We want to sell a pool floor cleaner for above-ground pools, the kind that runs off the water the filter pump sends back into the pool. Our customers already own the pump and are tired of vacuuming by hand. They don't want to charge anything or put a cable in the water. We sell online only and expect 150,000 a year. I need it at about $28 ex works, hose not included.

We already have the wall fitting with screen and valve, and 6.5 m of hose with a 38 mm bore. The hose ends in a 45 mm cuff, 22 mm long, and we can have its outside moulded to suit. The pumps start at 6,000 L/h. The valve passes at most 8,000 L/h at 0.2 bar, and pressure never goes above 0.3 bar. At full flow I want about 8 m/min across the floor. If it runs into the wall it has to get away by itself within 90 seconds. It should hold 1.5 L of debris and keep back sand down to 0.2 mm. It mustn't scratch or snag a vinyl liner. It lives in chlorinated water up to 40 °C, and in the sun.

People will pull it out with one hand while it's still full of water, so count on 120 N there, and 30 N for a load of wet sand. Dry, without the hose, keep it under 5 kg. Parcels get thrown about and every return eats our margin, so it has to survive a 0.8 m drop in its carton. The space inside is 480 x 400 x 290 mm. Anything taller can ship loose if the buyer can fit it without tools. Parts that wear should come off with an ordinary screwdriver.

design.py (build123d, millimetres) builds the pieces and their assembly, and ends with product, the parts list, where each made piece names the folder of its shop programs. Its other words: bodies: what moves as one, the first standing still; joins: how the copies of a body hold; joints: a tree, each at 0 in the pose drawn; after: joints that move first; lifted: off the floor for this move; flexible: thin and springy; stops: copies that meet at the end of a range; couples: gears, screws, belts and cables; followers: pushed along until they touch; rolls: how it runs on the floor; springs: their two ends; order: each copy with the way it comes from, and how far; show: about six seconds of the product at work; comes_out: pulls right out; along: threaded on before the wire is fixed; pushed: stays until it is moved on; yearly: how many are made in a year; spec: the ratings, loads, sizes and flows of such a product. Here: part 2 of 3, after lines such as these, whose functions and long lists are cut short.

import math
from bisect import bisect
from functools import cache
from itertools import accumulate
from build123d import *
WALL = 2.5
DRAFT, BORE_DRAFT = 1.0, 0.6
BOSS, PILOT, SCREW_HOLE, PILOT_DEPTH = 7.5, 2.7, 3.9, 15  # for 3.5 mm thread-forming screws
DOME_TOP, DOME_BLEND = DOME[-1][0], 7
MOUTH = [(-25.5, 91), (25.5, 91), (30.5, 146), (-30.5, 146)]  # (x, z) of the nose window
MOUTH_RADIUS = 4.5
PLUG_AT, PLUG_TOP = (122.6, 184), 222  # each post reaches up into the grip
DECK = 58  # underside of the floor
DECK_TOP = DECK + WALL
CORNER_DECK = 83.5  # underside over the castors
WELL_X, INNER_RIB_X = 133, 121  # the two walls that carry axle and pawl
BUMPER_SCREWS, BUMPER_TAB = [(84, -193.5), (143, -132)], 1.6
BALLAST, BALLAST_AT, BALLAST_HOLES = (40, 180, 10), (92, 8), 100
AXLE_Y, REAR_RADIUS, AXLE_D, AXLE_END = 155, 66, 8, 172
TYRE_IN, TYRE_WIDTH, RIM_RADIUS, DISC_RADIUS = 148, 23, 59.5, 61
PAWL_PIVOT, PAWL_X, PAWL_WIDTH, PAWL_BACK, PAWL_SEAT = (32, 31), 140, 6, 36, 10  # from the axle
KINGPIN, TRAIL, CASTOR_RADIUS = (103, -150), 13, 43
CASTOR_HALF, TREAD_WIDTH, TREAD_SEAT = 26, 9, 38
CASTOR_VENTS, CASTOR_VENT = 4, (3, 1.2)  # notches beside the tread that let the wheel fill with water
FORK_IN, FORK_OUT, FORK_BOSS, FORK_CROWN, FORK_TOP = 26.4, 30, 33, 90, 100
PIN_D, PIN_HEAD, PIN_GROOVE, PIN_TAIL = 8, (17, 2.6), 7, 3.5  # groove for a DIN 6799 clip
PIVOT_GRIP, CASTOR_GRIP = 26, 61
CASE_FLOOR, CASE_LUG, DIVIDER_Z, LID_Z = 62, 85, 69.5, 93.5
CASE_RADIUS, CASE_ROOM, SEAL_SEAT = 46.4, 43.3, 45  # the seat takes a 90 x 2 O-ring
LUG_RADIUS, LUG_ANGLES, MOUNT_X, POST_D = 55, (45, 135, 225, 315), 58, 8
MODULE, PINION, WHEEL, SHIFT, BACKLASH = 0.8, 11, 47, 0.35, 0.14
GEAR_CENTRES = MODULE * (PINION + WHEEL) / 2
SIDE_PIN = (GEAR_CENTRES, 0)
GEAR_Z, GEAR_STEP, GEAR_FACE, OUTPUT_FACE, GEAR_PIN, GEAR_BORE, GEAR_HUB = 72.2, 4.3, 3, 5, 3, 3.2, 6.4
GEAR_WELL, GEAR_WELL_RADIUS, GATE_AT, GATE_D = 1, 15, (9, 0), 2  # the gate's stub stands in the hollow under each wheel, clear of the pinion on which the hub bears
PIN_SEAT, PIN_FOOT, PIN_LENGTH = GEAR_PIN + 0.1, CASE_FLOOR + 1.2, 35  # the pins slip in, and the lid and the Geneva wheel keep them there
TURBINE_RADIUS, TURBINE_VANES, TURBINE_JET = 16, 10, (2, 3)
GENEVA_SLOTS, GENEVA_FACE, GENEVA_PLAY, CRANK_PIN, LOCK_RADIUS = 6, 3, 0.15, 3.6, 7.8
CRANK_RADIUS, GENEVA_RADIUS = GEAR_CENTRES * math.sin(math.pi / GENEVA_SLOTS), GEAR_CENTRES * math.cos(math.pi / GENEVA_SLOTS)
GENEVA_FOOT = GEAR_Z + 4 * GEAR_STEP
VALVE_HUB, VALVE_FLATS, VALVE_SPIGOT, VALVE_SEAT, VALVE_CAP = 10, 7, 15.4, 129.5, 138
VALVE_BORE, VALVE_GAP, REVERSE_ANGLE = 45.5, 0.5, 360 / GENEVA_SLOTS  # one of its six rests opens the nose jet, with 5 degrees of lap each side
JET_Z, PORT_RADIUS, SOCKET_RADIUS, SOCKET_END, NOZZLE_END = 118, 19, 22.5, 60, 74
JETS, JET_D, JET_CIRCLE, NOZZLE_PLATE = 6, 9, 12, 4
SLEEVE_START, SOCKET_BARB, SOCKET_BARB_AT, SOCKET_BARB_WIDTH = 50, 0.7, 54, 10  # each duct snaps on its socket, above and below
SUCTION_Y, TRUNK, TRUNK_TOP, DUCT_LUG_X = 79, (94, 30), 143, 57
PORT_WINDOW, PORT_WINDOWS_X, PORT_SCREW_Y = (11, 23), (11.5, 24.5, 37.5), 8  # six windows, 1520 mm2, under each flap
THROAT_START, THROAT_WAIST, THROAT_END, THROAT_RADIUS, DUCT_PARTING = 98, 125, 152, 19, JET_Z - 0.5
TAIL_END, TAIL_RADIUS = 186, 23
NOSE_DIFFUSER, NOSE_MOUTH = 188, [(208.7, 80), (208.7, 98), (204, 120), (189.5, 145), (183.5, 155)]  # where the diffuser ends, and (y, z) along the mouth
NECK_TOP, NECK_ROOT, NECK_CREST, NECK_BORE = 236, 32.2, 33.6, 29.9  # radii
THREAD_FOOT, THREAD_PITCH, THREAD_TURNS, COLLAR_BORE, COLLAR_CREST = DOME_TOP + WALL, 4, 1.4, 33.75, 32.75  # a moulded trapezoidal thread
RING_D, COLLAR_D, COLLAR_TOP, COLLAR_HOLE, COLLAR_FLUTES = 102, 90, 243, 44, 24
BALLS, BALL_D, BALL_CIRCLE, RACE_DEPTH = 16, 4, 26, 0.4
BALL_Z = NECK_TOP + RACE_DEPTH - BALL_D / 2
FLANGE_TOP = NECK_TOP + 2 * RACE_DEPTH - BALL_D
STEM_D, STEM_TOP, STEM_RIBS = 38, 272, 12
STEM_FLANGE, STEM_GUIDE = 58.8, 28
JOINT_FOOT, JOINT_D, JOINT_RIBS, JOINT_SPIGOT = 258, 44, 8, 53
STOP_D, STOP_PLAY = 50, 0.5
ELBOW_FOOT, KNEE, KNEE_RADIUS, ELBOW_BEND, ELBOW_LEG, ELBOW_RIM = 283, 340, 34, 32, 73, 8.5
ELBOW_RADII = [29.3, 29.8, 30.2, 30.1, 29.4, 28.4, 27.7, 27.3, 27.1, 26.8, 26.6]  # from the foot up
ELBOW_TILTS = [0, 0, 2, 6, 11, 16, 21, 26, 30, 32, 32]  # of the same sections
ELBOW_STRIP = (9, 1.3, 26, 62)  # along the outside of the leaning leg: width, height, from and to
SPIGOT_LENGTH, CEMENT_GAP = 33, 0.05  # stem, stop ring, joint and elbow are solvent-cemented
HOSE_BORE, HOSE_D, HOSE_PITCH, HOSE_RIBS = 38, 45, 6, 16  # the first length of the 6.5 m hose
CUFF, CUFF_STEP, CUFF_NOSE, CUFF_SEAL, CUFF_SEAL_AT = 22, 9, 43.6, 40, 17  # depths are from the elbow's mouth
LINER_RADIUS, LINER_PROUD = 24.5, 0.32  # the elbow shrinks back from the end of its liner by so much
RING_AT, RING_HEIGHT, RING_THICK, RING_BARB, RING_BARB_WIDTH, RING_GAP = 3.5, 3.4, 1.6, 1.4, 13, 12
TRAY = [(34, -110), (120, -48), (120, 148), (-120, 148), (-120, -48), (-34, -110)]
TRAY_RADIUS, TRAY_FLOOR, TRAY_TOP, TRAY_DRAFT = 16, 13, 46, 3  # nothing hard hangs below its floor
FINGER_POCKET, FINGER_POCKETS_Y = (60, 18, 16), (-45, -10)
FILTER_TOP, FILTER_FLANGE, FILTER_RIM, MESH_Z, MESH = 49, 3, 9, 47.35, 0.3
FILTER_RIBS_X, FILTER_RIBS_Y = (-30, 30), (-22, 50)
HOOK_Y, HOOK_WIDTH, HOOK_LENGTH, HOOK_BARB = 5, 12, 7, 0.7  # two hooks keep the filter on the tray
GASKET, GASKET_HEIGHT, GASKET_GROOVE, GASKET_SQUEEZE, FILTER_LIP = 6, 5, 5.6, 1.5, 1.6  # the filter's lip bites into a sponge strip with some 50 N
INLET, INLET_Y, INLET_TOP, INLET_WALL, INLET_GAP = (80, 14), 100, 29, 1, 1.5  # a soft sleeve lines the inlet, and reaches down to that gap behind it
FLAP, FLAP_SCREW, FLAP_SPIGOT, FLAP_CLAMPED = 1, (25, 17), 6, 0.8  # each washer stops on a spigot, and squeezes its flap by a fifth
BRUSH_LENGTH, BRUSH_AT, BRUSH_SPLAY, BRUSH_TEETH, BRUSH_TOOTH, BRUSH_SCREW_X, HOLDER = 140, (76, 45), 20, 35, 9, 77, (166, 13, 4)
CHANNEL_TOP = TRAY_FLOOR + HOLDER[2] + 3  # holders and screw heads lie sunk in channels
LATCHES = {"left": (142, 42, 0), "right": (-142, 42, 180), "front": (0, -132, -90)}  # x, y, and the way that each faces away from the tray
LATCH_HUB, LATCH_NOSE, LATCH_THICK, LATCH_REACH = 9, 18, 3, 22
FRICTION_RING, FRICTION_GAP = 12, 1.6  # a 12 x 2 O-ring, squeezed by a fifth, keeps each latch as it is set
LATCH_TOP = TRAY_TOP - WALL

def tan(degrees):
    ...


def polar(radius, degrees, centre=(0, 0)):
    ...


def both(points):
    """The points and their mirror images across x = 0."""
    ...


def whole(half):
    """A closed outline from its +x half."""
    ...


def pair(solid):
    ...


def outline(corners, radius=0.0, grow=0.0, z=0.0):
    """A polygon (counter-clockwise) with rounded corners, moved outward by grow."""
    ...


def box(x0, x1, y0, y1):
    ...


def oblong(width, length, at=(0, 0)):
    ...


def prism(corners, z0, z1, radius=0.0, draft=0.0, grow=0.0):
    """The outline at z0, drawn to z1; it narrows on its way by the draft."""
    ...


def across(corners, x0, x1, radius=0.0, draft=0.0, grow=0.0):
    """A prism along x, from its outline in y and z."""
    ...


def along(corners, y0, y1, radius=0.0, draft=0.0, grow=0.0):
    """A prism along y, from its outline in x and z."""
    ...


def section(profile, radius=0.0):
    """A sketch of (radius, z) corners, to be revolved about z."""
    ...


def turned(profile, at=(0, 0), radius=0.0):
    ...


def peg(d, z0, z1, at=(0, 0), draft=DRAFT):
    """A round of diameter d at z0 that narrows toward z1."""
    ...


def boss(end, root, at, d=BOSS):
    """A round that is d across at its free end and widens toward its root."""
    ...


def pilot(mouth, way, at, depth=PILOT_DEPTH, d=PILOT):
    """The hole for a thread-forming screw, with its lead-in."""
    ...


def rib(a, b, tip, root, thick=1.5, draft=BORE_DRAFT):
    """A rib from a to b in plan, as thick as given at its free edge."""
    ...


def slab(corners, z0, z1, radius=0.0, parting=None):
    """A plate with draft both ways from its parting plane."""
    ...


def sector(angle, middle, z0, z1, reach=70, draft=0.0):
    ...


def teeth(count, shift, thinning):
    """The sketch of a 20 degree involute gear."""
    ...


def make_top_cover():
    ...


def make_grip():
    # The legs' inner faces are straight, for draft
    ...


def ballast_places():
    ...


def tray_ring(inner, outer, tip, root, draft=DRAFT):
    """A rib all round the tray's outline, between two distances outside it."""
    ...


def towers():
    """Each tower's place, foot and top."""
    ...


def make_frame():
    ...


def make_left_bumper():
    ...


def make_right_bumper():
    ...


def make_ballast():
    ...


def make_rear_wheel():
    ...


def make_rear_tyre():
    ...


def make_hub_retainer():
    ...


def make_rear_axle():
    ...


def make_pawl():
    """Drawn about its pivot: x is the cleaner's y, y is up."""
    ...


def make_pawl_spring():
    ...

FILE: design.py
def pin_profile(grip, grooved=True):
    """A headed pin: the head lies under z = 0, the groove for its clip begins at grip."""
    r, (head, height) = PIN_D / 2, PIN_HEAD
    groove = [(r, grip), (PIN_GROOVE / 2, grip), (PIN_GROOVE / 2, grip + 0.95), (r, grip + 0.95)] * grooved
    return [(0, -height), (head / 2 - 0.6, -height), (head / 2, -height + 0.6), (head / 2, 0), (r, 0), *groove, (r, grip + PIN_TAIL - 0.5), (r - 0.5, grip + PIN_TAIL), (0, grip + PIN_TAIL)]


def make_pivot_pin():
    with BuildPart() as pin:
        revolve(section(pin_profile(PIVOT_GRIP)), Axis.Z)
    return pin.part


def make_castor_axle():
    with BuildPart() as pin:
        revolve(section(pin_profile(CASTOR_GRIP)), Axis.Z)
    return pin.part


def fork_gap():
    return along(whole([(FORK_IN + 0.25, 20), (FORK_IN - 0.25, 68), (19, FORK_CROWN)]), -60, 60, (0, 30, 3, 3, 30, 0))


def make_castor_fork():
    """Drawn about its kingpin."""
    z = CASTOR_RADIUS
    side = [(-TRAIL - 25, z + 9), (-TRAIL - 12, z - 12), (-TRAIL + 6, z - 17), (22, z + 4), (17, FORK_CROWN + 3.5), (-16, FORK_CROWN + 3.5), (-TRAIL - 8, z + 22)]
    on_axle = Plane((0, -TRAIL, z), x_dir=(0, 1, 0), z_dir=(1, 0, 0))
    with BuildPart() as fork:
        add(across(side, 0, 40, (2, 10, 14, 14, 4, 4, 20), DRAFT))
        add(along([(0, 10), (FORK_OUT, 10), (FORK_OUT - 0.2, 69), (20.5, FORK_CROWN + 6), (0, FORK_CROWN + 6)], -60, 60, (0, 0, 33, 0, 0)), mode=Mode.INTERSECT)
        add(on_axle * peg(24, FORK_IN, FORK_BOSS, draft=3))
        ribs = [across(box(y - 0.9, y + 0.9, z + 9, 80), FORK_IN - 6, FORK_BOSS, draft=DRAFT) for y in (-TRAIL - 5, -TRAIL + 2)]
        ribs.append(across([(-TRAIL + 8, z - 8), (19.5, z + 6.5), (16.5, 80), (14.5, 80), (17.3, z + 8), (-TRAIL + 7, z - 5.8)], FORK_IN - 6, FORK_BOSS, draft=DRAFT))
        add([r & along([(10, 10), (FORK_BOSS - 0.4, 10), (FORK_BOSS - 0.4, 60), (25, 79), (10, 79)], -60, 60) for r in ribs])
        add(on_axle * turned([(0, 20), (PIN_D / 2 + 0.08, 20), (PIN_D / 2 + 0.18, CASTOR_GRIP / 2 - 0.1), (PIN_HEAD[0] / 2 + 0.6, CASTOR_GRIP / 2 - 0.1), (PIN_HEAD[0] / 2 + 0.7, 40), (0, 40)]), mode=Mode.SUBTRACT)
        mirror(about=Plane.YZ)
        # the right arm is flat, so that the axle's clip slides in from below
        add(prism(box(-40, 0.1 - CASTOR_GRIP / 2, -60, 60), 0, FORK_CROWN), mode=Mode.SUBTRACT)
        add(boss(FORK_TOP, FORK_CROWN + 1, (0, 0), 14.5))
        add([fork_gap(), boss(FORK_CROWN - 1, FORK_TOP + 1, (0, 0), PIN_D + 0.25)], mode=Mode.SUBTRACT)
    return fork.part


def castor_vent():
    width, depth = CASTOR_VENT
    return prism(box(TREAD_SEAT - 5, CASTOR_RADIUS + 1, -width / 2, width / 2), TREAD_WIDTH / 2 + depth, -1, draft=-DRAFT)


def make_castor_half():
    edge, rim_radius = TREAD_WIDTH / 2, CASTOR_RADIUS - 1.3
    with BuildPart() as half:
        revolve(section([
            (PIN_D / 2 + 0.12, 0), (6.3, 0), (6.6, CASTOR_HALF - WALL), (TREAD_SEAT - 3.2, CASTOR_HALF - WALL - 2.8), (TREAD_SEAT - 1.5, edge + 1), (TREAD_SEAT - 1.4, 0), (TREAD_SEAT + 0.4, 0), (TREAD_SEAT + 0.5, edge),
            (rim_radius, edge), (TREAD_SEAT - 0.8, CASTOR_HALF - 3), (9, CASTOR_HALF), (PIN_D / 2 + 0.38, CASTOR_HALF),
        ], (0, 0, 0, 15, 0, 0, 0, 0, 0, 19, 0, 0)), Axis.Z)
        with PolarLocations(0, CASTOR_VENTS, 180 / CASTOR_VENTS):
            add(castor_vent(), mode=Mode.SUBTRACT)
    return half.part


def make_castor_tread():
    with BuildPart() as tread:
        revolve(section(box(TREAD_SEAT + 0.2, CASTOR_RADIUS, -TREAD_WIDTH / 2, TREAD_WIDTH / 2), (0, 1.2, 1.2, 0)), Axis.Z)
    return tread.part


def lug(angle, reach, half=5.5):
    return Rot(0, 0, angle) * slab(box(CASE_ROOM + 1, reach + half, -half, half), CASE_LUG, CASE_LUG + 3, (0, half - 0.5, half - 0.5, 0))


def lug_gussets(angle):
    slope = turned([(0, CASE_LUG - 13), (CASE_RADIUS - 1, CASE_LUG - 13), (LUG_RADIUS + 1, CASE_LUG), (LUG_RADIUS + 1, CASE_LUG + 1), (0, CASE_LUG + 1)])
    return [Rot(0, 0, angle) * (rib((CASE_ROOM + 1, y), (LUG_RADIUS + 3, y), CASE_LUG - 14, CASE_LUG + 0.5, 1.3) & slope) for y in (-4.5, 4.5)]


def post_socket(at):
    """A flared ring under a lug, which finds the frame's post."""
    r = POST_D / 2 + 0.2
    return turned([(r, CASE_LUG + 0.5), (r + 0.05, CASE_LUG - 1.2), (r + 1, CASE_LUG - 3), (r + 1.7, CASE_LUG - 3), (r + 1.8, CASE_LUG + 0.5)], at)


def make_gear_case():
    floor, chamber, (jet_width, jet_depth) = CASE_FLOOR + WALL, TURBINE_RADIUS + 0.7, TURBINE_JET
    with BuildPart() as case:
        revolve(section([
            (0, CASE_FLOOR), (CASE_RADIUS - 0.6, CASE_FLOOR), (CASE_RADIUS, CASE_LUG + 1.5), (CASE_RADIUS - 0.06, LID_Z - 2.8), (SEAL_SEAT, LID_Z - 2.8), (SEAL_SEAT, LID_Z),
            (CASE_ROOM + 0.2, LID_Z), (CASE_ROOM - 0.1, floor), (0, floor),
        ], (0, 3, 0, 0, 0, 0, 0, 1, 0)), Axis.Z)
        add([lug(a, LUG_RADIUS) for a in LUG_ANGLES] + [lug(a, MOUNT_X, 6.5) for a in (0, 180)] + [post_socket(at) for at in both([(MOUNT_X, 0)])])
        add([gusset for a in LUG_ANGLES for gusset in lug_gussets(a)])
        add([peg(SCREW_HOLE, CASE_LUG - 1, CASE_LUG + 4, at, 0) for at in [*(polar(LUG_RADIUS, a) for a in LUG_ANGLES), *both([(MOUNT_X, 0)])]], mode=Mode.SUBTRACT)
        # the turbine's chamber, with the groove that aims the jet at its vanes
        with Locations(SIDE_PIN):
            aim = chamber - 1.2 - jet_width / 2
            add([boss(DIVIDER_Z, floor - 1, (0, 0), 2 * chamber + 3.2), prism(box(-17, -4, aim - 2.6, aim + 2.6), DIVIDER_Z, floor - 1, draft=-DRAFT)])
            add([boss(floor, DIVIDER_Z + 1, (0, 0), 2 * chamber), prism(box(-19, -2, aim - jet_width / 2, aim + jet_width / 2), DIVIDER_Z - jet_depth, DIVIDER_Z + 1, draft=-DRAFT)], mode=Mode.SUBTRACT)
        add([rib(polar(CASE_ROOM - 7, a), polar(CASE_ROOM + 1, a), DIVIDER_Z, floor - 1) for a in (100, 180, 260)])
        # seats of the two pins, and the turbine's outlets
        add([boss(floor + 2, floor - 1, SIDE_PIN, GEAR_HUB), boss(GEAR_Z - 0.1, floor - 1, (0, 0), GEAR_HUB)])
        add([peg(PIN_SEAT, PIN_FOOT, GEAR_Z, at, 0) for at in ((0, 0), SIDE_PIN)], mode=Mode.SUBTRACT)
        add([peg(5, CASE_FLOOR - 0.5, floor + 0.5, polar(8, a, SIDE_PIN)) for a in (60, 180, 300)], mode=Mode.SUBTRACT)
    return case.part


def make_divider():
    with BuildPart() as plate:
        with BuildSketch(Plane.XY.offset(DIVIDER_Z)):
            Circle(CASE_ROOM - 0.35)
            Circle(GEAR_HUB / 2 + 0.25, mode=Mode.SUBTRACT)
            with Locations(SIDE_PIN):
                Circle(5.8, mode=Mode.SUBTRACT)
            with Locations(polar(32, 145)):
                Circle(5, mode=Mode.SUBTRACT)
        extrude(amount=2)
    return plate.part


def gear_well():
    """The hollow under a wheel, round its hub."""
    return turned([(GEAR_HUB / 2, 0), (GEAR_WELL_RADIUS, 0), (GEAR_WELL_RADIUS - 0.4, GEAR_WELL), (GEAR_HUB / 2 + 0.2, GEAR_WELL)])


def make_turbine():
    floor, roof, r = CASE_FLOOR + WALL, DIVIDER_Z - 0.5, TURBINE_RADIUS
    cup = [(r - 6, -0.6), (r - 3, -2.8), (r, -1), (r - 0.2, 0.4), (r - 2.9, -1.2), (r - 5.3, 0.5)]
    with BuildPart() as turbine:
        revolve(section([(0, floor + 2.1), (GEAR_HUB / 2, floor + 2.1), (GEAR_HUB / 2 + 0.1, roof - 1.5), (r - 4, roof - 1.5), (r - 4, roof), (5.5, roof), (5.45, GEAR_Z - 0.4), (0, GEAR_Z - 0.4)]), Axis.Z)
        with PolarLocations(0, TURBINE_VANES):
            add(prism(cup, floor + 0.7, roof, (0, 3, 0, 0, 1.7, 0), -BORE_DRAFT))
        extrude(Pos(0, 0, GEAR_Z - 0.4) * teeth(PINION, SHIFT, 0), GEAR_STEP + 0.3, (0, 0, 1))
        Hole(GEAR_BORE / 2, 100)
    return turbine.part


def make_compound_gear():
    with BuildPart() as gear:
        extrude(teeth(WHEEL, -SHIFT, BACKLASH), GEAR_FACE, (0, 0, 1))
        extrude(Pos(0, 0, GEAR_FACE) * teeth(PINION, SHIFT, 0), 2 * GEAR_STEP - GEAR_FACE - 0.1, (0, 0, 1))
        add(gear_well(), mode=Mode.SUBTRACT)
        add(peg(GATE_D, GEAR_WELL, 0, GATE_AT))
        Hole(GEAR_BORE / 2, 20)
    return gear.part


def make_output_gear():
    """It carries the crank pin, toward +x, and the ring that locks the Geneva wheel between steps; z = 0 is the foot of its hub."""
    top = GEAR_STEP - 0.1
    foot, crest = top - OUTPUT_FACE, top + 0.7 + GENEVA_FACE
    with BuildPart() as gear:
        extrude(Pos(0, 0, foot) * teeth(WHEEL, -SHIFT, BACKLASH), OUTPUT_FACE, (0, 0, 1))
        add([gear_well(), peg(2 * GEAR_WELL_RADIUS, 0, foot - 0.1, draft=-20)], mode=Mode.SUBTRACT)
        add(peg(GATE_D, GEAR_WELL, foot, GATE_AT))
        with BuildSketch(Plane.XY.offset(top)):
            Circle(LOCK_RADIUS)
            Circle(LOCK_RADIUS - 2, mode=Mode.SUBTRACT)
            with Locations(SIDE_PIN):
                Circle(GENEVA_RADIUS + 0.4, mode=Mode.SUBTRACT)
            Circle(GEAR_CENTRES - GENEVA_RADIUS - 0.4)
            with Locations((CRANK_RADIUS, 0)):
                Circle(CRANK_PIN / 2)
        extrude(amount=crest - top)
        Hole(GEAR_BORE / 2, 20)
    return gear.part


def valve_key(z0, z1, grow=0.0):
    """The two flats by which the Geneva wheel turns the drum."""
    return prism(box(-4.2, 4.2, -VALVE_FLATS / 2, VALVE_FLATS / 2), z0, z1, 2.6, DRAFT, grow)


def make_geneva_wheel():
    foot, slot, pin_end = GENEVA_FOOT + 0.5, CRANK_PIN + 2 * GENEVA_PLAY, PIN_FOOT + PIN_LENGTH + 0.3
    with BuildPart() as wheel:
        with BuildSketch(Plane.XY.offset(foot)):
            Circle(GENEVA_RADIUS)
            with PolarLocations(GEAR_CENTRES, GENEVA_SLOTS):
                Circle(LOCK_RADIUS + GENEVA_PLAY, mode=Mode.SUBTRACT)
            with PolarLocations(GEAR_CENTRES, GENEVA_SLOTS, 180 / GENEVA_SLOTS):
                SlotCenterToCenter(2 * CRANK_RADIUS + 0.4, slot, mode=Mode.SUBTRACT)
        extrude(amount=GENEVA_FACE)
        add([peg(GEAR_HUB, foot, GENEVA_FOOT), peg(VALVE_HUB, foot + GENEVA_FACE, VALVE_SEAT, draft=BORE_DRAFT), valve_key(VALVE_SEAT - 1, VALVE_CAP)])
        add([peg(GEAR_BORE, GENEVA_FOOT - 0.1, pin_end, draft=0), peg(GEAR_PIN - 0.6, pin_end, VALVE_CAP - PILOT_DEPTH + 0.5, draft=BORE_DRAFT), pilot(VALVE_CAP, -1, (0, 0))], mode=Mode.SUBTRACT)
    return wheel.part


def make_gear_lid():
    top = LID_Z + WALL
    with BuildPart() as lid:
        revolve(section([(0, LID_Z), (CASE_RADIUS, LID_Z), (CASE_RADIUS - 0.05, top), (0, top)]), Axis.Z)
        add(peg(VALVE_SPIGOT, top, VALVE_SEAT, draft=BORE_DRAFT))
        add([rib(polar(6.5, a), polar(39, a), top + 3, top - 1) for a in range(0, 360, 60)])
        add(boss(PIN_FOOT + PIN_LENGTH + 2, top - 1, SIDE_PIN, 7))
        add([boss(DIVIDER_Z + 2, LID_Z + 1, polar(39, a), 3.6) for a in (100, 180, 260)])
        add([peg(VALVE_HUB + 0.3, LID_Z - 0.5, VALVE_SEAT + 1, draft=BORE_DRAFT), peg(PIN_SEAT, LID_Z - 1, PIN_FOOT + PIN_LENGTH + 0.3, SIDE_PIN, 0)], mode=Mode.SUBTRACT)
        # feed port: clean water flushes the gears on its way to the turbine
        add(peg(10, LID_Z - 0.5, top + 0.5, polar(29, 150)), mode=Mode.SUBTRACT)
    return lid.part


def valve_bore(z):
    return VALVE_BORE - (z - LID_Z - WALL) * tan(BORE_DRAFT)


def valve_windows():
    """Where the drum has no wall: below the ring toward the tail, above it over five sixths of the round."""
    return sector(REVERSE_ANGLE, 90, LID_Z, JET_Z - 1.5, draft=DRAFT), sector(360 - REVERSE_ANGLE, 90, JET_Z + 25, JET_Z + 1.5, draft=DRAFT)


def make_valve_drum():
    foot, top, outer = JET_Z - PORT_RADIUS - 2, VALVE_CAP + WALL, lambda z: valve_bore(z) - VALVE_GAP
    hub_foot, hub = LID_Z + WALL + 3.5, VALVE_SPIGOT / 2 + 2.1
    with BuildPart() as drum:
        revolve(section([(outer(foot) - 2.8, foot), (outer(foot), foot), (outer(top), top), (outer(top) - WALL, top), (outer(JET_Z) - 2.95, JET_Z)]), Axis.Z)
        add(list(valve_windows()), mode=Mode.SUBTRACT)
        revolve(section([(0, hub_foot), (hub - 0.2, hub_foot), (hub, JET_Z), (hub - 0.2, VALVE_SEAT + 1.5), (6.8, VALVE_SEAT + 3.5), (6.7, top), (0, top)]), Axis.Z)
        with PolarLocations(0, 4, 45):
            add(slab(box(hub - 1, outer(JET_Z) - 1, -1.5, 1.5), JET_Z - 1.5, JET_Z + 1.5))
            add(rib((hub - 1, 0), (outer(JET_Z) - 1, 0), JET_Z - 8, JET_Z - 1, 1.8))
        add([peg(VALVE_SPIGOT + 0.2, LID_Z + WALL, VALVE_SEAT + 0.1, draft=BORE_DRAFT), peg(VALVE_SPIGOT + 1.4, hub_foot, hub_foot + 1, draft=45)], mode=Mode.SUBTRACT)
        add([valve_key(VALVE_SEAT - 1, VALVE_CAP, 0.1), peg(SCREW_HOLE, VALVE_CAP - 1, top + 1, draft=0)], mode=Mode.SUBTRACT)
    return drum.part


def jet_plane(side):
    """z runs out along the tail jet (1) or the nose jet (-1); y is up."""
    return Plane((0, 0, JET_Z), x_dir=(-side, 0, 0), z_dir=(0, side, 0))


def manifold_body(inward=0.0):
    foot, roof, neck = CASE_LUG + 3, JET_Z + PORT_RADIUS + 5, NECK_CREST + 0.3
    corners = [(48.6, foot), (48.95, JET_Z), (48.2, roof - inward / 3), (neck + 1.2, roof + 12 - inward), (neck, DOME_TOP - inward), (NECK_ROOT, DOME_TOP + 1 - inward), (NECK_ROOT, NECK_TOP)]
    return turned([(0, foot), *((r - inward, z) for r, z in corners), (0, NECK_TOP)])


def manifold_room():
    foot, roof, ledge, guide = CASE_LUG + 3, JET_Z + PORT_RADIUS + 4, FLANGE_TOP - WALL - 0.3, STEM_D / 2 + 0.15
    end = ledge - STEM_GUIDE
    return turned([
        (0, foot - 1), (CASE_RADIUS + 0.9, foot - 1), (CASE_RADIUS + 0.25, foot + 1.2), (CASE_RADIUS + 0.12, LID_Z + WALL), (VALVE_BORE, LID_Z + WALL), (valve_bore(roof), roof),
        (NECK_CREST - 1, roof + 11.5), (NECK_CREST - 2.2, DOME_TOP - 3), (NECK_BORE, DOME_TOP - 1), (NECK_BORE - 0.1, ledge - WALL),
        (guide + 2.3, ledge - WALL), (guide + 1.9, end), (guide - STEM_GUIDE * tan(BORE_DRAFT), end), (guide, ledge - 0.8), (guide + 0.8, ledge), (NECK_BORE - 0.1, ledge), (NECK_BORE, NECK_TOP + 1), (0, NECK_TOP + 1),
    ])


def thread_ridge(root, crest, start):
    """The ridge of the collar's or the neck's thread, with flanks of 25 degrees; it begins toward -y, at that height."""
    root += math.copysign(0.3, root - crest)
    tip, base = 0.35, 0.35 + abs(crest - root) * tan(25)
    profile = Rot(0, 0, -90) * Face(Plane.XZ * Wire.make_polygon([(root, start - base), (crest, start - tip), (crest, start + tip), (root, start + base)]))
    return Solid.sweep(profile, Pos(0, 0, start) * Rot(0, 0, -90) * Edge.make_helix(THREAD_PITCH, THREAD_PITCH * THREAD_TURNS, root), is_frenet=True)


def socket_barbs(grow=0.0):
    """The barbs above and below a socket, with z along the jet; with grow, the windows that they snap into."""
    r, half, y = SOCKET_RADIUS, SOCKET_BARB_WIDTH / 2 + grow, SOCKET_BARB_AT - grow
    if grow:
        barb = Plane.ZX * prism(box(y, y + 4 + 2 * grow, -half, half), r - 3, r + 4, draft=-DRAFT)
    else:
        barb = turned([(r - 1, y), (r + SOCKET_BARB, y), (r + SOCKET_BARB, y + 1), (r - 0.1, y + 4), (r - 1, y + 4)]) & prism(box(-half, half, 0, r + 2), y - 1, y + 5)
    return [barb, Rot(0, 0, 180) * barb]


def manifold_port(side):
    """The half-round window of a jet: the upper half for the tail, the lower for the nose."""
    return jet_plane(side) * (peg(2 * PORT_RADIUS, 52, 35, draft=BORE_DRAFT) & prism(box(-30, 30, *sorted((1.5 * side, 30 * side))), 53, 34, draft=-BORE_DRAFT))


def make_manifold():
    foot = CASE_LUG + 3
    with BuildPart() as sockets:
        for side in (1, -1):
            with Locations(jet_plane(side)):
                add(turned([(20.1 - 0.25, 36), (SOCKET_RADIUS, 36), (SOCKET_RADIUS, SOCKET_END - 0.5), (SOCKET_RADIUS - 0.5, SOCKET_END), (20.1, SOCKET_END)]))
                add(socket_barbs())
    with BuildPart() as manifold:
        add([manifold_body(), sockets.part])
        # the thread runs out flat where the mould parts
        add(thread_ridge(NECK_ROOT, NECK_CREST, THREAD_FOOT + 2.7) & prism(oblong(2 * NECK_ROOT + 0.6, 80), DOME_TOP, NECK_TOP + 1))
        for angle in LUG_ANGLES:
            add([boss(foot, JET_Z, polar(LUG_RADIUS, angle)), rib(polar(47.5, angle), polar(LUG_RADIUS, angle), foot, JET_Z, 2)])
            # ribs that bear the dome against the collar
            add(Rot(0, 0, angle) * rib((NECK_CREST - 1, 0), (NECK_CREST + 7, 0), DOME_TOP - WALL, JET_Z + PORT_RADIUS + 8.5, 1.2))
        add([manifold_room(), manifold_port(1), manifold_port(-1)], mode=Mode.SUBTRACT)
        add([pilot(foot, 1, polar(LUG_RADIUS, a)) for a in LUG_ANGLES] + [boss(foot + PILOT_DEPTH + 2, JET_Z + 1, polar(LUG_RADIUS, a), 3.6) for a in LUG_ANGLES], mode=Mode.SUBTRACT)
    return manifold.part


def make_jet_nozzle():
    flange, plate, jet = SOCKET_END + WALL, NOZZLE_END - NOZZLE_PLATE, JET_D / 2
    with BuildPart() as nozzle:
        revolve(section([
            (17.9, SOCKET_END - 9), (19.4, SOCKET_END - 9), (19.97, SOCKET_END - 8), (20.05, SOCKET_END), (22.4, SOCKET_END), (22.35, flange), (19.7, flange), (19.4, NOZZLE_END),
            (0, NOZZLE_END), (0, plate), (17.65, plate),
        ], (0, 0, 0, 0, 0, 0, 0, 1.2, 0, 0, 0)), Axis.Z)
        # each jet has a rounded entry
        with PolarLocations(JET_CIRCLE, JETS):
            add(turned([(0, plate - 0.1), (jet + 1, plate - 0.1), (jet + 0.3, plate + 0.8), (jet + 0.03, plate + 2.2), (jet, NOZZLE_END + 0.1), (0, NOZZLE_END + 0.1)]), mode=Mode.SUBTRACT)
    return nozzle.part


def duct_tube(rounds, mouths):
    """A tube along y: round sections (y, radius), then sections (y, grow) of the mouth's outline."""
    cuts = (-98, -82, -16, 0, 82, 98, 180, 196, 262)
    rings = []
    for y, r in rounds:
        place = lambda a: Vector(polar(r, a)[0], y, JET_Z + polar(r, a)[1])
        rings.append(Wire([Edge.make_three_point_arc(place(a), place((a + b) / 2), place(b)) for a, b in zip(cuts, cuts[1:])]))
    for y, grow in mouths:
        edges = (Pos(0, y) * (Plane.XZ * outline(MOUTH, MOUTH_RADIUS, grow))).edges()
        rings.append(Wire([*edges[1:], edges[0]]))
    return Solid.make_loft(rings, ruled=True)

def duct_inlet():
    """The bore from the sleeve, past the shoulder that holds the nozzle, to the middle of the throat."""
    shoulder, bell = SOCKET_END + WALL + 0.1, SUCTION_Y + TRUNK[1] / 2 - 1.2
    return jet_plane(1) * turned([
        (0, SLEEVE_START - 1), (SOCKET_RADIUS + 1.5, SLEEVE_START - 1), (SOCKET_RADIUS + 0.25, SLEEVE_START + 0.8), (SOCKET_RADIUS + 0.12, shoulder), (21.5, shoulder), (21.2, bell),
        (THROAT_RADIUS + 0.8, bell + 2), (THROAT_RADIUS + 0.28, THROAT_START), (THROAT_RADIUS, THROAT_WAIST), (0, THROAT_WAIST),
    ])


def diffuser(nose, wall=0.0, past=0.0):
    """The rest of the throat and the diffuser: inside, or with a wall outside."""
    throat = [(THROAT_WAIST, THROAT_RADIUS + wall), (THROAT_END, THROAT_RADIUS + 0.28 + wall)]
    if nose:
        return duct_tube(throat, [(NOSE_DIFFUSER, wall - 2.9), (NOSE_DIFFUSER + 23 + past, wall - 2.9 + 0.3 * (wall < 2))])
    return duct_tube([*throat, (TAIL_END + past, TAIL_RADIUS + wall + past * tan(6))], [])


def trunk(wall=0.0):
    """The suction chamber round the nozzle, open at its foot: inside, or with a wall outside."""
    width, length = TRUNK
    if not wall:
        body = prism(oblong(width, length, (0, SUCTION_Y)), DECK_TOP - 1, TRUNK_TOP, 3, BORE_DRAFT)
    else:
        levels = ((DECK_TOP, wall - 0.5), (DUCT_PARTING, wall + 0.1), (TRUNK_TOP + wall, wall - 0.9))
        body = Solid.make_loft([outline(oblong(width, length, (0, SUCTION_Y)), 3, grow, z) for z, grow in levels], ruled=True)
    shoulder = width / 2 + wall
    return body & along(whole([(shoulder + 2, DECK_TOP - 2), (shoulder + 2, JET_Z + 3 + wall / 2), (PORT_RADIUS + wall / 2, TRUNK_TOP - 0.5 + wall)]), 40, 120, (0, 0, 20, 20, 0, 0))


def beyond_mouth():
    return across([(260, 80), (260, 155), *NOSE_MOUTH[::-1]], -40, 40, (0, 0, 0, 0, 40, 40, 0))


def venturi_duct(nose):
    """The jets draw water up the trunk from the filter, and blow it out through throat and diffuser."""
    wall, sleeve, back = 2.4, SOCKET_RADIUS + 2.4, SUCTION_Y + TRUNK[1] / 2
    with BuildPart() as duct:
        add([duct_tube([(SLEEVE_START, sleeve), (SOCKET_END + 3, sleeve)], []), duct_tube([(back, THROAT_RADIUS + 0.3 + wall), (THROAT_WAIST, THROAT_RADIUS + wall)], []), diffuser(nose, wall), trunk(2)])
        add(slab(oblong(2 * DUCT_LUG_X + 11, 11, (0, SUCTION_Y)), JET_Z - 2, JET_Z + 1, 5, DUCT_PARTING))
        add([duct_inlet(), diffuser(nose, past=1), trunk(), *(jet_plane(1) * window for window in socket_barbs(0.15))], mode=Mode.SUBTRACT)
        add([peg(SCREW_HOLE, JET_Z - 3, JET_Z + 2, at, 0) for at in both([(DUCT_LUG_X, SUCTION_Y)])], mode=Mode.SUBTRACT)
        if nose:
            add(beyond_mouth(), mode=Mode.SUBTRACT)
    return duct.part


def make_nose_duct():
    return venturi_duct(nose=True)


def make_tail_duct():
    return venturi_duct(nose=False)


def make_port_flap():
    with BuildPart() as flap:
        with BuildSketch():
            RectangleRounded(TRUNK[0] - 4, TRUNK[1] - 2.6, 2)
            with GridLocations(0, 2 * PORT_SCREW_Y, 1, 2):
                Circle(FLAP_SPIGOT / 2, mode=Mode.SUBTRACT)
        extrude(amount=FLAP)
    return flap.part


def make_trim_ring():
    with BuildPart() as ring:
        revolve(section([(NECK_CREST + 0.5, DOME_TOP), (RING_D / 2, DOME_TOP), (RING_D / 2 - 0.3, DOME_TOP + WALL), (NECK_CREST + 0.55, DOME_TOP + WALL)], (0, 0, 1.8, 0)), Axis.Z)
    return ring.part


def raceway():
    return Pos(0, 0, BALL_Z) * Solid.make_torus(BALL_CIRCLE, BALL_D / 2 + 0.02)


def make_collar():
    """It tightens on the end of the neck, and its web is the upper race of the swivel."""
    foot, web, r = THREAD_FOOT, NECK_TOP, COLLAR_D / 2
    with BuildPart() as collar:
        revolve(section([
            (COLLAR_BORE + 0.05, foot), (COLLAR_BORE + 2.1, foot), (COLLAR_BORE + 2.3, web), (r - 3.2, web), (r - 2.9, foot), (r, foot), (r - 0.5, COLLAR_TOP), (r - 3.6, COLLAR_TOP), (r - 3.8, web + 3),
            (COLLAR_HOLE / 2 + 0.05, web + 3), (COLLAR_HOLE / 2, web), (COLLAR_BORE - 0.06, web),
        ], (0, 0, 0, 0, 0, 0, 1.2, 1, 0.8, 0, 0, 0)), Axis.Z)
        # The thread is 1 mm deep, so that it strips off a plain core
        add(thread_ridge(COLLAR_BORE, COLLAR_CREST, foot + 1.57))
        add(raceway(), mode=Mode.SUBTRACT)
        with PolarLocations(r + 4.6, COLLAR_FLUTES, 180 / COLLAR_FLUTES):
            add(peg(12, foot - 1, COLLAR_TOP + 1, draft=-1.7), mode=Mode.SUBTRACT)
    return collar.part


def ball_places():
    return [polar(BALL_CIRCLE, 360 * (k + 0.5) / BALLS) for k in range(BALLS)]


def make_ball_cage():
    with BuildPart() as cage:
        with BuildSketch(Plane.XY.offset(FLANGE_TOP)):
            Circle(BALL_CIRCLE + 3.4)
            Circle(BALL_CIRCLE - 3.6, mode=Mode.SUBTRACT)
            with Locations(ball_places()):
                Circle(BALL_D / 2 + 0.1, mode=Mode.SUBTRACT)
        extrude(amount=WALL)
    return cage.part


def stem_radius(z):
    """Above the flange."""
    return STEM_D / 2 + (STEM_TOP - z) * tan(BORE_DRAFT)


def make_swivel_stem():
    r, flange = STEM_D / 2, FLANGE_TOP - WALL
    foot, tip = flange - STEM_GUIDE, r - STEM_GUIDE * tan(BORE_DRAFT)
    with BuildPart() as stem:
        revolve(section([
            (tip - 1.7, foot), (tip - 0.6, foot), (tip, foot + 1), (r, flange), (STEM_FLANGE / 2, flange), (STEM_FLANGE / 2 - 0.05, FLANGE_TOP), (stem_radius(FLANGE_TOP), FLANGE_TOP), (r, STEM_TOP - 0.6), (r - 0.6, STEM_TOP),
            (r - 2.75, STEM_TOP),
        ]), Axis.Z)
        add(raceway(), mode=Mode.SUBTRACT)
        with PolarLocations(0, STEM_RIBS):
            add(rib((r - 1, 0), (r + 4, 0), NECK_TOP + 17, FLANGE_TOP - 1, 1.6, DRAFT) & turned([(0, FLANGE_TOP - 2), (COLLAR_HOLE / 2 - 0.15, FLANGE_TOP - 2), (COLLAR_HOLE / 2 - 0.5, NECK_TOP + 12), (r - 1, NECK_TOP + 16.5), (0, NECK_TOP + 16.5)]))
    return stem.part


def make_stop_ring():
    """Cemented to the stem under the joint's foot, it keeps stem and collar together when the swivel is loose."""
    foot, inner, outer, seat = NECK_TOP + 3 + STOP_PLAY, COLLAR_HOLE / 2 + 0.2, STOP_D / 2, JOINT_FOOT - WALL
    with BuildPart() as ring:
        revolve(section([
            (inner, foot), (outer, foot), (outer - 0.3, JOINT_FOOT), (stem_radius(JOINT_FOOT) + CEMENT_GAP, JOINT_FOOT), (stem_radius(seat) + CEMENT_GAP, seat), (inner - 0.2, seat),
        ], (0, 0, 1, 0, 0, 0)), Axis.Z)
    return ring.part


def spigot_radius(z):
    return JOINT_SPIGOT / 2 - (z - ELBOW_FOOT) * tan(BORE_DRAFT)


def make_swivel_joint():
    r, spigot, step, tip = JOINT_D / 2, JOINT_SPIGOT / 2, ELBOW_FOOT - 3, ELBOW_FOOT + SPIGOT_LENGTH
    with BuildPart() as joint:
        revolve(section([
            (stem_radius(JOINT_FOOT) + 0.5, JOINT_FOOT), (r - 1.4, JOINT_FOOT), (r - 1.3, JOINT_FOOT + 2), (r - 0.3, JOINT_FOOT + 3), (r, step - 1), (spigot - 0.05, step), (spigot, ELBOW_FOOT),
            (spigot_radius(tip - 0.6), tip - 0.6), (spigot_radius(tip) - 0.6, tip), (spigot_radius(tip) - 2.1, tip), (spigot - 2.9, step + 2.8), (r - 2.7, step + 1.8), (r - 2.8, STEM_TOP + 2.2),
            (STEM_D / 2 - 2.75, STEM_TOP + 2), (STEM_D / 2 - 2.75, STEM_TOP), (STEM_D / 2 + CEMENT_GAP, STEM_TOP), (stem_radius(JOINT_FOOT + 0.6) + CEMENT_GAP, JOINT_FOOT + 0.6),
        ]), Axis.Z)
        with PolarLocations(0, JOINT_RIBS, 180 / JOINT_RIBS):
            add(prism(box(r - 1.5, r + 0.7, -1.2, 1.2), step, JOINT_FOOT + 4, 0.8, BORE_DRAFT))
    return joint.part


def upper_leg(distance=0.0):
    """The place so far up the elbow's leaning leg."""
    return Pos(0, 0, KNEE) * Rot(-ELBOW_BEND, 0, 0) * Pos(0, 0, distance)


def liner_place():
    return upper_leg(ELBOW_LEG - ELBOW_RIM)


def elbow_origin():
    """The elbow is drawn about the middle of its upper end."""
    return Pos(liner_place().position)


def below_mitre(lift=0.0):
    """All that lies below the plane in which the bores of the two legs meet."""
    return Pos(0, 0, KNEE) * Rot(-ELBOW_BEND / 2, 0, 0) * prism(oblong(200, 200), lift, -150)


def liner_body():
    """The liner's outside below its rim, up to the mitre."""
    return peg(2 * LINER_RADIUS, 0, -ELBOW_LEG - 5, draft=BORE_DRAFT) - liner_place().inverse() * below_mitre()


def elbow_bore():
    """The lower leg's bore: lead-in, socket, and the shoulder on which the spigot stops."""
    r, mouth, end = JOINT_SPIGOT / 2, ELBOW_FOOT + 1, ELBOW_FOOT + SPIGOT_LENGTH
    socket = turned([(0, mouth - 2), (r + 1.3, mouth - 2), *((spigot_radius(z) + CEMENT_GAP, z) for z in (mouth, end)), (0, end)])
    taper = Solid.make_loft([Pos(0, y, z) * Wire.make_circle(radius) for y, z, radius in ((0, end - 0.2, r - 0.9), (0.8, KNEE + 10, r - 2.3))])
    return socket.fuse(taper & below_mitre(LINER_PROUD))


def make_elbow():
    # It is moulded round a liner, which stands in for a slanted core
    back, (width, height, start, end) = KNEE_RADIUS * tan(ELBOW_BEND / 2), ELBOW_STRIP
    in_bend = lambda share: Pos(0, KNEE_RADIUS, KNEE - back) * Rot(-ELBOW_BEND * share, 0, 0) * Pos(0, -KNEE_RADIUS)
    places = [*(Pos(0, 0, z) for z in (ELBOW_FOOT, 295, 307, 319)), *map(in_bend, (0, 0.5, 1)), *map(upper_leg, (23, 37, 51)), liner_place()]
    home, r = elbow_origin().inverse(), ELBOW_RADII[-2]
    with BuildPart() as elbow:
        loft([Face(home * Pos(place.position) * Rot(-tilt, 0, 0) * Wire.make_circle(radius)) for place, tilt, radius in zip(places, ELBOW_TILTS, ELBOW_RADII)])
        add(home * upper_leg() * Solid.make_loft([Plane.XZ.offset(r + out) * outline(box(-width / 2, width / 2, start, end), 3, grow) for out, grow in ((-1.5, 1.5), (height, -1))], ruled=True))
        add([home * elbow_bore(), home * liner_place() * liner_body()], mode=Mode.SUBTRACT)
    return elbow.part


def liner_rim():
    outer = ELBOW_RADII[-1]
    return turned([(0, 0), (outer, 0), (outer - 0.15, ELBOW_RIM), (0, ELBOW_RIM)], radius=(0, 0, 0.8, 0))


def liner_windows():
    """One at the head of the elbow's strip, and one opposite."""
    top, half = ELBOW_RIM - RING_AT, RING_BARB_WIDTH / 2 + 0.4
    return [along(box(-half, half, top - RING_HEIGHT - 0.2, top), side * (HOSE_D / 2 - 3), side * 50, draft=-BORE_DRAFT) for side in (1, -1)]


def make_elbow_liner():
    r, seat, ledge, step = HOSE_D / 2 + 0.1, CUFF_NOSE / 2 + 0.1, ELBOW_RIM - CUFF - 0.2, ELBOW_RIM - CUFF_STEP - 1
    with BuildPart() as liner:
        add([liner_body(), liner_rim()])
        revolve(section([
            (0, -ELBOW_LEG - 6), (r - 0.1, -ELBOW_LEG - 6), (r - 0.75, ledge - 3), (seat - 1.1, ledge - 1.5), (seat - 1.1, ledge), (seat - 0.03, ledge), (seat + 0.07, step - 2.5), (r, step),
            (r + 0.12, ELBOW_RIM - 1.4), (r + 1.5, ELBOW_RIM + 0.5), (0, ELBOW_RIM + 0.5),
        ]), Axis.Z, mode=Mode.SUBTRACT)
        add(liner_windows(), mode=Mode.SUBTRACT)
    return liner.part


def make_hose_ring():
    """A C that springs over the cuff into its groove; z = 0 is the face that bears the pull."""
    r = HOSE_D / 2 + 0.15
    with BuildPart() as ring:
        revolve(section([(r - 1, 0), (r + RING_BARB, 0), (r + RING_BARB, -0.6), (r - 0.1, -RING_HEIGHT), (r - 1, -RING_HEIGHT)]), Axis.Z)
        add(prism(oblong(60, RING_BARB_WIDTH), -RING_HEIGHT - 1, 1), mode=Mode.INTERSECT)
        revolve(section([(r - RING_THICK, 0), (r, 0), (r - 0.06, -RING_HEIGHT), (r - RING_THICK + 0.06, -RING_HEIGHT)]), Axis.Z)
        add(prism(box(-RING_GAP / 2, RING_GAP / 2, 0, r + 1), 1, -RING_HEIGHT - 1, draft=-DRAFT), mode=Mode.SUBTRACT)
    return ring.part


def make_hose():
    """z = 0 is where its cuff leaves the elbow."""
    crest, nose, root, wall, end = HOSE_D / 2, CUFF_NOSE / 2, HOSE_BORE / 2 + 0.8, 0.8, HOSE_RIBS * HOSE_PITCH
    wave = lambda inward: [(r - inward, k * HOSE_PITCH + z) for k in range(HOSE_RIBS) for r, z in ((root, 0.6 + inward), (crest, 1.1 + inward), (crest, HOSE_PITCH - 1.1 - inward), (root, HOSE_PITCH - 0.6 - inward))]
    corners = [(root, 0), *wave(0), (root, end), (root - wall, end), *wave(wall)[::-1], (root - wall, 0)]
    with BuildPart() as hose:
        revolve(section(corners, [1.6 * (r == crest) + 0.8 * (r == crest - wall) for r, z in corners]), Axis.Z)
        revolve(section([(root - 1.8, -CUFF), (nose - 0.5, -CUFF), (nose, 1 - CUFF), (nose, -CUFF_STEP - 2), (crest, -CUFF_STEP), (crest, -0.6), (root, 0), (root - 1.8, 0)]), Axis.Z)
        grooves = [box(CUFF_SEAL / 2 + 0.3, crest + 1, -CUFF_SEAL_AT - 1.4, 1.4 - CUFF_SEAL_AT), box(crest - RING_THICK - RING_BARB, crest + 1, -RING_AT - RING_HEIGHT - 0.05, 0.2 - RING_AT)]
        add([turned(groove) for groove in grooves], mode=Mode.SUBTRACT)
    return hose.part


def flap_screws():
    return both([FLAP_SCREW])


def brush_places():
    return [Location((side * BRUSH_AT[0], BRUSH_AT[1], CHANNEL_TOP), (0, 0, 90 + side * BRUSH_SPLAY)) for side in (1, -1)]


def brush_screws():
    return [tuple((place * Pos(side * BRUSH_SCREW_X, 0)).position)[:2] for place in brush_places() for side in (1, -1)]


def tray_body(wall=0.0):
    body = prism(TRAY, TRAY_TOP + bool(wall), TRAY_FLOOR + wall, TRAY_RADIUS, TRAY_DRAFT, -wall)
    return body.fillet(6 - wall, body.faces().sort_by(Axis.Z)[0].edges())


def tray_hollows(wall=0.0):
    """The brush channels and finger pockets in the tray's floor, or with a wall their backs."""
    (length, width, _), (pocket_width, pocket_length, depth), foot = HOLDER, FINGER_POCKET, TRAY_FLOOR + (1 if wall else -1)
    channel = prism(oblong(length, width), wall, foot - CHANNEL_TOP, 5, -2, wall + 0.3)
    return [*(place * channel for place in brush_places()), *(prism(oblong(pocket_width, pocket_length, (0, y)), TRAY_FLOOR + depth + wall, foot, 7, -2, wall) for y in FINGER_POCKETS_Y)]


def inlet_slot(z0, z1, grow=0.0):
    """The inlet widens upward."""
    return prism(oblong(*INLET), z0, z1, 4, -BORE_DRAFT if z1 > z0 else BORE_DRAFT, grow + (z0 - TRAY_FLOOR) * tan(BORE_DRAFT))


def make_tray():
    # Hung by its grip, the cleaner drains the tray through the mesh and the nose duct.
    floor, side, top = TRAY_FLOOR + WALL, TRAY[1][0], INLET_TOP + INLET_WALL + FLAP_CLAMPED
    with BuildPart() as tray:
        add(tray_body())
        with Locations([Location((x, y, 0), (0, 0, angle)) for x, y, angle in LATCHES.values()]):
            add(prism(box(-LATCH_REACH - 2, -LATCH_HUB - 1.5, -16, 16), LATCH_TOP, TRAY_TOP, (0, 4, 4, 0)))
        # the filter's hooks catch under two pairs of ribs
        add([one for y in (HOOK_Y - 3.5, HOOK_Y + 3.5) for one in pair(rib((side - 2, y), (side + FILTER_FLANGE, y), TRAY_TOP - HOOK_LENGTH, TRAY_TOP))])
        add(tray_body(WALL), mode=Mode.SUBTRACT)
        add(tray_hollows(2.2))
        add(tray_hollows(), mode=Mode.SUBTRACT)
        with Locations((0, INLET_Y)):
            add(prism(oblong(*INLET), INLET_TOP, floor - 1, 4, -DRAFT, INLET_WALL + 2.2))
            for x, y in flap_screws():
                add([boss(INLET_TOP, floor - 1, (x, y)), peg(FLAP_SPIGOT, INLET_TOP - 1, top, (x, y)), rib((x, INLET[1] / 2 + 2), (x, y - 2), INLET_TOP, floor - 1)])
                add(pilot(top, -1, (x, y), INLET_TOP - floor), mode=Mode.SUBTRACT)
            add(inlet_slot(TRAY_FLOOR - 1, INLET_TOP + 1, INLET_WALL + 0.05), mode=Mode.SUBTRACT)
        add([boss(CHANNEL_TOP + 12, CHANNEL_TOP + 1, at) for at in brush_screws()])
        add([pilot(CHANNEL_TOP, 1, at, 10) for at in brush_screws()], mode=Mode.SUBTRACT)
    return tray.part


def make_inlet_sleeve():
    """Its flange lies under the flap's screws; below the tray only its back goes on, and folds over what it meets."""
    (width, length), (x, y) = INLET, FLAP_SCREW
    with BuildPart() as sleeve:
        add(inlet_slot(INLET_GAP, INLET_TOP, INLET_WALL))
        add(prism(box(-width, width, -length, length / 2 - 3), TRAY_FLOOR, 0), mode=Mode.SUBTRACT)
        add(prism(box(-width / 2 - 3, width / 2 + 3, -length / 2 - 3, y + 6), INLET_TOP, INLET_TOP + INLET_WALL, 6))
        add([inlet_slot(0, INLET_TOP + 2), *(peg(FLAP_SPIGOT + 0.1, INLET_TOP - 1, INLET_TOP + 2, at, 0) for at in flap_screws())], mode=Mode.SUBTRACT)
    return sleeve.part


def make_mesh():
    with BuildPart() as mesh:
        extrude(Face(outline(TRAY, TRAY_RADIUS, 6 - FILTER_RIM, -MESH / 2)), MESH, (0, 0, 1))
    return mesh.part


def hook_windows():
    """The gap between each hook and the tray, through which the mould forms its barb."""
    x = TRAY[1][0] + FILTER_FLANGE + 0.3
    return pair(prism(box(x - 1.5, x, HOOK_Y - HOOK_WIDTH / 2 - 0.2, HOOK_Y + HOOK_WIDTH / 2 + 0.2), TRAY_TOP - HOOK_LENGTH - 0.1 - MESH_Z, FILTER_TOP + 1 - MESH_Z, draft=-BORE_DRAFT))


def make_filter_frame():
    """Moulded over the mesh, at z = 0, of which 460 cm2 stay open."""
    foot, top, lip = (z - MESH_Z for z in (TRAY_TOP, FILTER_TOP, DECK - GASKET_HEIGHT + GASKET_SQUEEZE))
    x, catch = TRAY[1][0] + FILTER_FLANGE + 0.3, foot - HOOK_LENGTH - 0.1
    hook = [(x - 0.3 - HOOK_BARB, catch), (x - 0.3 - HOOK_BARB, catch - 0.5), (x + 0.3, catch - 3), (x + 1.4, catch - 3), (x + 1.6, foot + 1), (x - 0.5, foot + 1), (x - 0.5, catch)]
    with BuildPart() as frame:
        add(prism(TRAY, foot, top, TRAY_RADIUS, grow=FILTER_FLANGE))
        add(prism(TRAY, foot - 1, top + 1, TRAY_RADIUS, grow=-FILTER_RIM), mode=Mode.SUBTRACT)
        add([tray_ring(-(WALL + FILTER_LIP) / 2, (FILTER_LIP - WALL) / 2, lip, top - 1), tray_ring(-WALL - 2.6, -WALL - 1, foot - 4, foot + 0.5, 5)])
        add([rib((at, -104), (at, 142), top + 2, MESH / 2, 2) for at in FILTER_RIBS_X] + [rib((-113, at), (113, at), top + 2, MESH / 2, 2) for at in FILTER_RIBS_Y])
        add([*pair(prism(box(x - 2, x + 1.7, HOOK_Y - 10, HOOK_Y + 10), foot, top, (0, 1.5, 1.5, 0))), *pair(along(hook, HOOK_Y - HOOK_WIDTH / 2, HOOK_Y + HOOK_WIDTH / 2))])
        add([*hook_windows(), make_mesh()], mode=Mode.SUBTRACT)
    return frame.part


def make_inlet_flap():
    (width, length), (_, y) = INLET, FLAP_SCREW
    with BuildPart() as flap:
        with BuildSketch():
            add(Face(outline(box(-width / 2 - 3, width / 2 + 3, -length / 2 - 3, y + 6), 6)))
            with Locations(flap_screws()):
                Circle(FLAP_SPIGOT / 2, mode=Mode.SUBTRACT)
        extrude(amount=FLAP)
    return flap.part


def make_brush_holder():
    length, width, height = HOLDER
    slot = lambda half: box(-BRUSH_LENGTH / 2 - 0.2, BRUSH_LENGTH / 2 + 0.2, -half, half)
    with BuildPart() as holder:
        add(prism(box(-length / 2, length / 2, -width / 2, width / 2), 0, -height, 5, 3))
        add([prism(slot(3.2), -2, 1, draft=-DRAFT), prism(slot(1.3), -1, -height - 1, draft=-DRAFT)], mode=Mode.SUBTRACT)
        with GridLocations(2 * BRUSH_SCREW_X, 0, 2, 1):
            Hole(SCREW_HOLE / 2)
    return holder.part


def make_brush():
    """Its thin teeth reach the floor, and bend aside under a hundredth of a newton each."""
    pitch, reach, web = BRUSH_LENGTH / BRUSH_TEETH, CHANNEL_TOP, BRUSH_TOOTH - CHANNEL_TOP
    with BuildPart() as brush:
        add([prism(box(-BRUSH_LENGTH / 2, BRUSH_LENGTH / 2, -3, 3), -2, 0), prism(box(-BRUSH_LENGTH / 2, BRUSH_LENGTH / 2, -1.1, 1.1), -1, web)])
        with GridLocations(pitch, 0, BRUSH_TEETH, 1):
            add(along([(-0.9, -reach), (0.9, -reach), (1.4, web + 1), (-1.4, web + 1)], -0.35, 0.35))
    return brush.part


def make_latch():
    """A turn button; its nose points to -x, and z = 0 is its upper face."""
    corners = [(-LATCH_NOSE, -6), (0, -LATCH_HUB), (LATCH_NOSE - 2, -3), (LATCH_NOSE - 2, 3), (0, LATCH_HUB), (-LATCH_NOSE, 6)]
    with BuildPart() as latch:
        # the bevel round its upper face lifts a tray that hangs up to 1 mm low
        loft([Face(outline(corners, (3, 9, 2, 2, 9, 3), grow, z)) for grow, z in ((-1.3, 0), (0, -1), (-0.07, -LATCH_THICK))], ruled=True)
        add([rib((side * 7, 0), (side * (LATCH_NOSE - 3), 0), -LATCH_THICK - 7, -1, 2.2) for side in (1, -1)])
        add(peg(FRICTION_RING - 0.1, -1, 1.2))
        Hole(4.2)
    return latch.part


# Bought parts.
def tapping_screw(d, length):
    head, height = round(1.9 * d, 1), 0.83 * d
    with BuildPart() as screw:
        revolve(section([(0, -length), (0.1 * d, -length), (d / 2, 0.8 * d - length), (d / 2, 0), (head / 2, 0), (head / 2, 0.58 * height), (0.34 * head, height), (0, height)]), Axis.Z)
        with Locations((0, 0, height)), PolarLocations(0, 2, angular_range=180):
            Box(d, 0.22 * d, d, mode=Mode.SUBTRACT)
    return screw.part


def make_hub_screw():
    with BuildPart() as screw:
        revolve(section([(0, -12), (1.55, -12), (2, -11.5), (2, 0), (4, 0), (4, 1.4), (2.45, 3.1), (0, 3.1)]), Axis.Z)
        with Locations((0, 0, 3.1)), PolarLocations(0, 2, angular_range=180):
            Box(4.4, 1, 4, mode=Mode.SUBTRACT)
    return screw.part


def washer(bore, d, thick):
    with BuildPart() as ring:
        revolve(section(box(bore / 2, d / 2, 0, thick)), Axis.Z)
    return ring.part


def make_clip():
    with BuildPart() as clip:
        with BuildSketch():
            Circle(7)
            Circle(PIN_GROOVE / 2, mode=Mode.SUBTRACT)
            Polygon((0, -2.9), (3, -2.9), (7.5, -3.6), (7.5, 3.6), (3, 2.9), (0, 2.9), align=None, mode=Mode.SUBTRACT)
        extrude(amount=0.9)
    return clip.part


def dowel(length):
    with BuildPart() as pin:
        Cylinder(GEAR_PIN / 2, length, align=(Align.CENTER, Align.CENTER, Align.MIN))
        chamfer(pin.edges().filter_by(GeomType.CIRCLE), 0.3)
    return pin.part


def o_ring(bore):
    with BuildPart() as ring:
        Torus(bore / 2 + 1, 1)
    return ring.part


def make_ball():
    with BuildPart() as ball:
        Sphere(BALL_D / 2)
    return ball.part


def make_tray_gasket():
    with BuildPart() as gasket:
        add(tray_ring(-(WALL + GASKET) / 2, (GASKET - WALL) / 2, 0, GASKET_HEIGHT, 0))
    return gasket.part


def put(x, y, z, down=False):
    """A place; a screw there points up if its head is down."""
    return Location((x, y, z), (180 * down, 0, 0))


def sideways(side, x, y, z):
    """A place whose z axis points out to the left (1) or the right (-1)."""
    return Location((side * x, y, z), (0, 90 * side, 0))


def gear_place(stage):
    """From the turbine (0) to the output gear (4), they stand on the side pin and the centre pin in turn, each with a pinion tooth in a gap of the next."""
    turn = 0
    for driven in range(4, stage, -1):
        toward = 180 * (driven % 2)
        turn = (toward - (turn - toward - 180 - 180 / WHEEL) * WHEEL / PINION) % (360 / PINION)
    return Location((GEAR_CENTRES * (1 - stage % 2), 0, stage and GEAR_Z + (stage - 1) * GEAR_STEP), (0, 0, turn))


SIDES = {"left": 1, "right": -1}
HOME = Location()
CASTOR_Y = KINGPIN[1] - TRAIL
PAWL_AT = (AXLE_Y + PAWL_PIVOT[0], REAR_RADIUS + PAWL_PIVOT[1])
PAWL_PIN_X = INNER_RIB_X + PIVOT_GRIP - 0.7
SPRING_AT = (PAWL_X, AXLE_Y + PAWL_SEAT, REAR_RADIUS + PAWL_BACK)

if __name__ == "__main__":
    rear_wheel, rear_tyre, retainer, hub_screw = make_rear_wheel(), make_rear_tyre(), make_hub_retainer(), make_hub_screw()
    fork, castor_half, tread, castor_axle, pivot_pin, clip = make_castor_fork(), make_castor_half(), make_castor_tread(), make_castor_axle(), make_pivot_pin(), make_clip()
    gear, nozzle, port_flap = make_compound_gear(), make_jet_nozzle(), make_port_flap()
    inlet_flap, holder, brush, latch, ball, ballast = make_inlet_flap(), make_brush_holder(), make_brush(), make_latch(), make_ball(), make_ballast()
    short, middle, long = tapping_screw(3.5, 9.5), tapping_screw(3.5, 13), tapping_screw(3.5, 19)
    large_washer, friction_ring = washer(3.7, 11, 0.8), o_ring(FRICTION_RING)
    sides, flap_top, gear_pin = SIDES.values(), INLET_TOP + INLET_WALL + FLAP_CLAMPED, dowel(PIN_LENGTH)
    assembly = Compound(children=[
        HOME * make_frame(),  # Frame-1
        HOME * make_top_cover(),  # Top cover-1
        HOME * make_grip(),  # Grip-1
        HOME * make_left_bumper(),  # Left bumper-1
        HOME * make_right_bumper(),  # Right bumper-1
        *[put(*at, top - WALL, True) * middle for at, foot, top in towers()],  # Cover screw
        *[put(*at, PLUG_TOP - WALL, True) * long for at in both([PLUG_AT])],  # Grip screw
        *[put(*at, CORNER_DECK - BUMPER_TAB, True) * short for at in both(BUMPER_SCREWS)],  # Bumper screw
        *[put(*at, DECK_TOP) * ballast for at in both([BALLAST_AT])],  # Ballast
        *[put(*at, DECK_TOP + BALLAST[2]) * long for at in ballast_places()],  # Ballast screw
        sideways(1, 0, AXLE_Y, REAR_RADIUS) * make_rear_axle(),  # Rear axle-1
        *[sideways(side, TYRE_IN, AXLE_Y, REAR_RADIUS) * rear_wheel for side in sides],  # Rear wheel
        *[sideways(side, TYRE_IN, AXLE_Y, REAR_RADIUS) * rear_tyre for side in sides],  # Rear tyre
        *[sideways(side, TYRE_IN, AXLE_Y, REAR_RADIUS) * retainer for side in sides],  # Hub retainer
        *[sideways(side, AXLE_END + WALL, AXLE_Y, REAR_RADIUS) * hub_screw for side in sides],  # Hub screw
        Location(Plane.YZ.shift_origin((0, *PAWL_AT)).offset(PAWL_X)) * make_pawl(),  # Pawl-1
        put(*SPRING_AT) * make_pawl_spring(),  # Pawl spring-1
        *[put(side * KINGPIN[0], KINGPIN[1], 0) * fork for side in sides],  # Castor fork
        *[sideways(way, way * side * KINGPIN[0], CASTOR_Y, CASTOR_RADIUS) * castor_half for side in sides for way in sides],  # Castor half
        *[sideways(side, KINGPIN[0], CASTOR_Y, CASTOR_RADIUS) * tread for side in sides],  # Castor tread
        *[sideways(-1, -side * KINGPIN[0] - CASTOR_GRIP / 2 + 0.1, CASTOR_Y, CASTOR_RADIUS) * castor_axle for side in sides],  # Castor axle
        *[sideways(-1, -side * KINGPIN[0] + CASTOR_GRIP / 2 + 0.12, CASTOR_Y, CASTOR_RADIUS) * clip for side in sides],  # Axle clip
        *[put(side * KINGPIN[0], KINGPIN[1], FORK_CROWN) * pivot_pin for side in sides],  # Pivot pin
        sideways(-1, -PAWL_PIN_X, *PAWL_AT) * pivot_pin,  # Pivot pin-3
        *[put(side * KINGPIN[0], KINGPIN[1], FORK_CROWN + PIVOT_GRIP + 0.02) * clip for side in sides],  # Pivot clip
        sideways(-1, PIVOT_GRIP + 0.02 - PAWL_PIN_X, *PAWL_AT) * Rot(0, 0, 180) * clip,  # Pivot clip-3
        HOME * make_gear_case(),  # Gear case-1
        put(0, 0, PIN_FOOT) * gear_pin,  # Centre pin-1
        put(*SIDE_PIN, PIN_FOOT) * gear_pin,  # Side pin-1
        gear_place(0) * make_turbine(),  # Turbine-1
        HOME * make_divider(),  # Divider-1
        *[gear_place(stage) * gear for stage in (1, 2, 3)],  # Compound gear
        gear_place(4) * make_output_gear(),  # Output gear-1
        HOME * make_geneva_wheel(),  # Geneva wheel-1
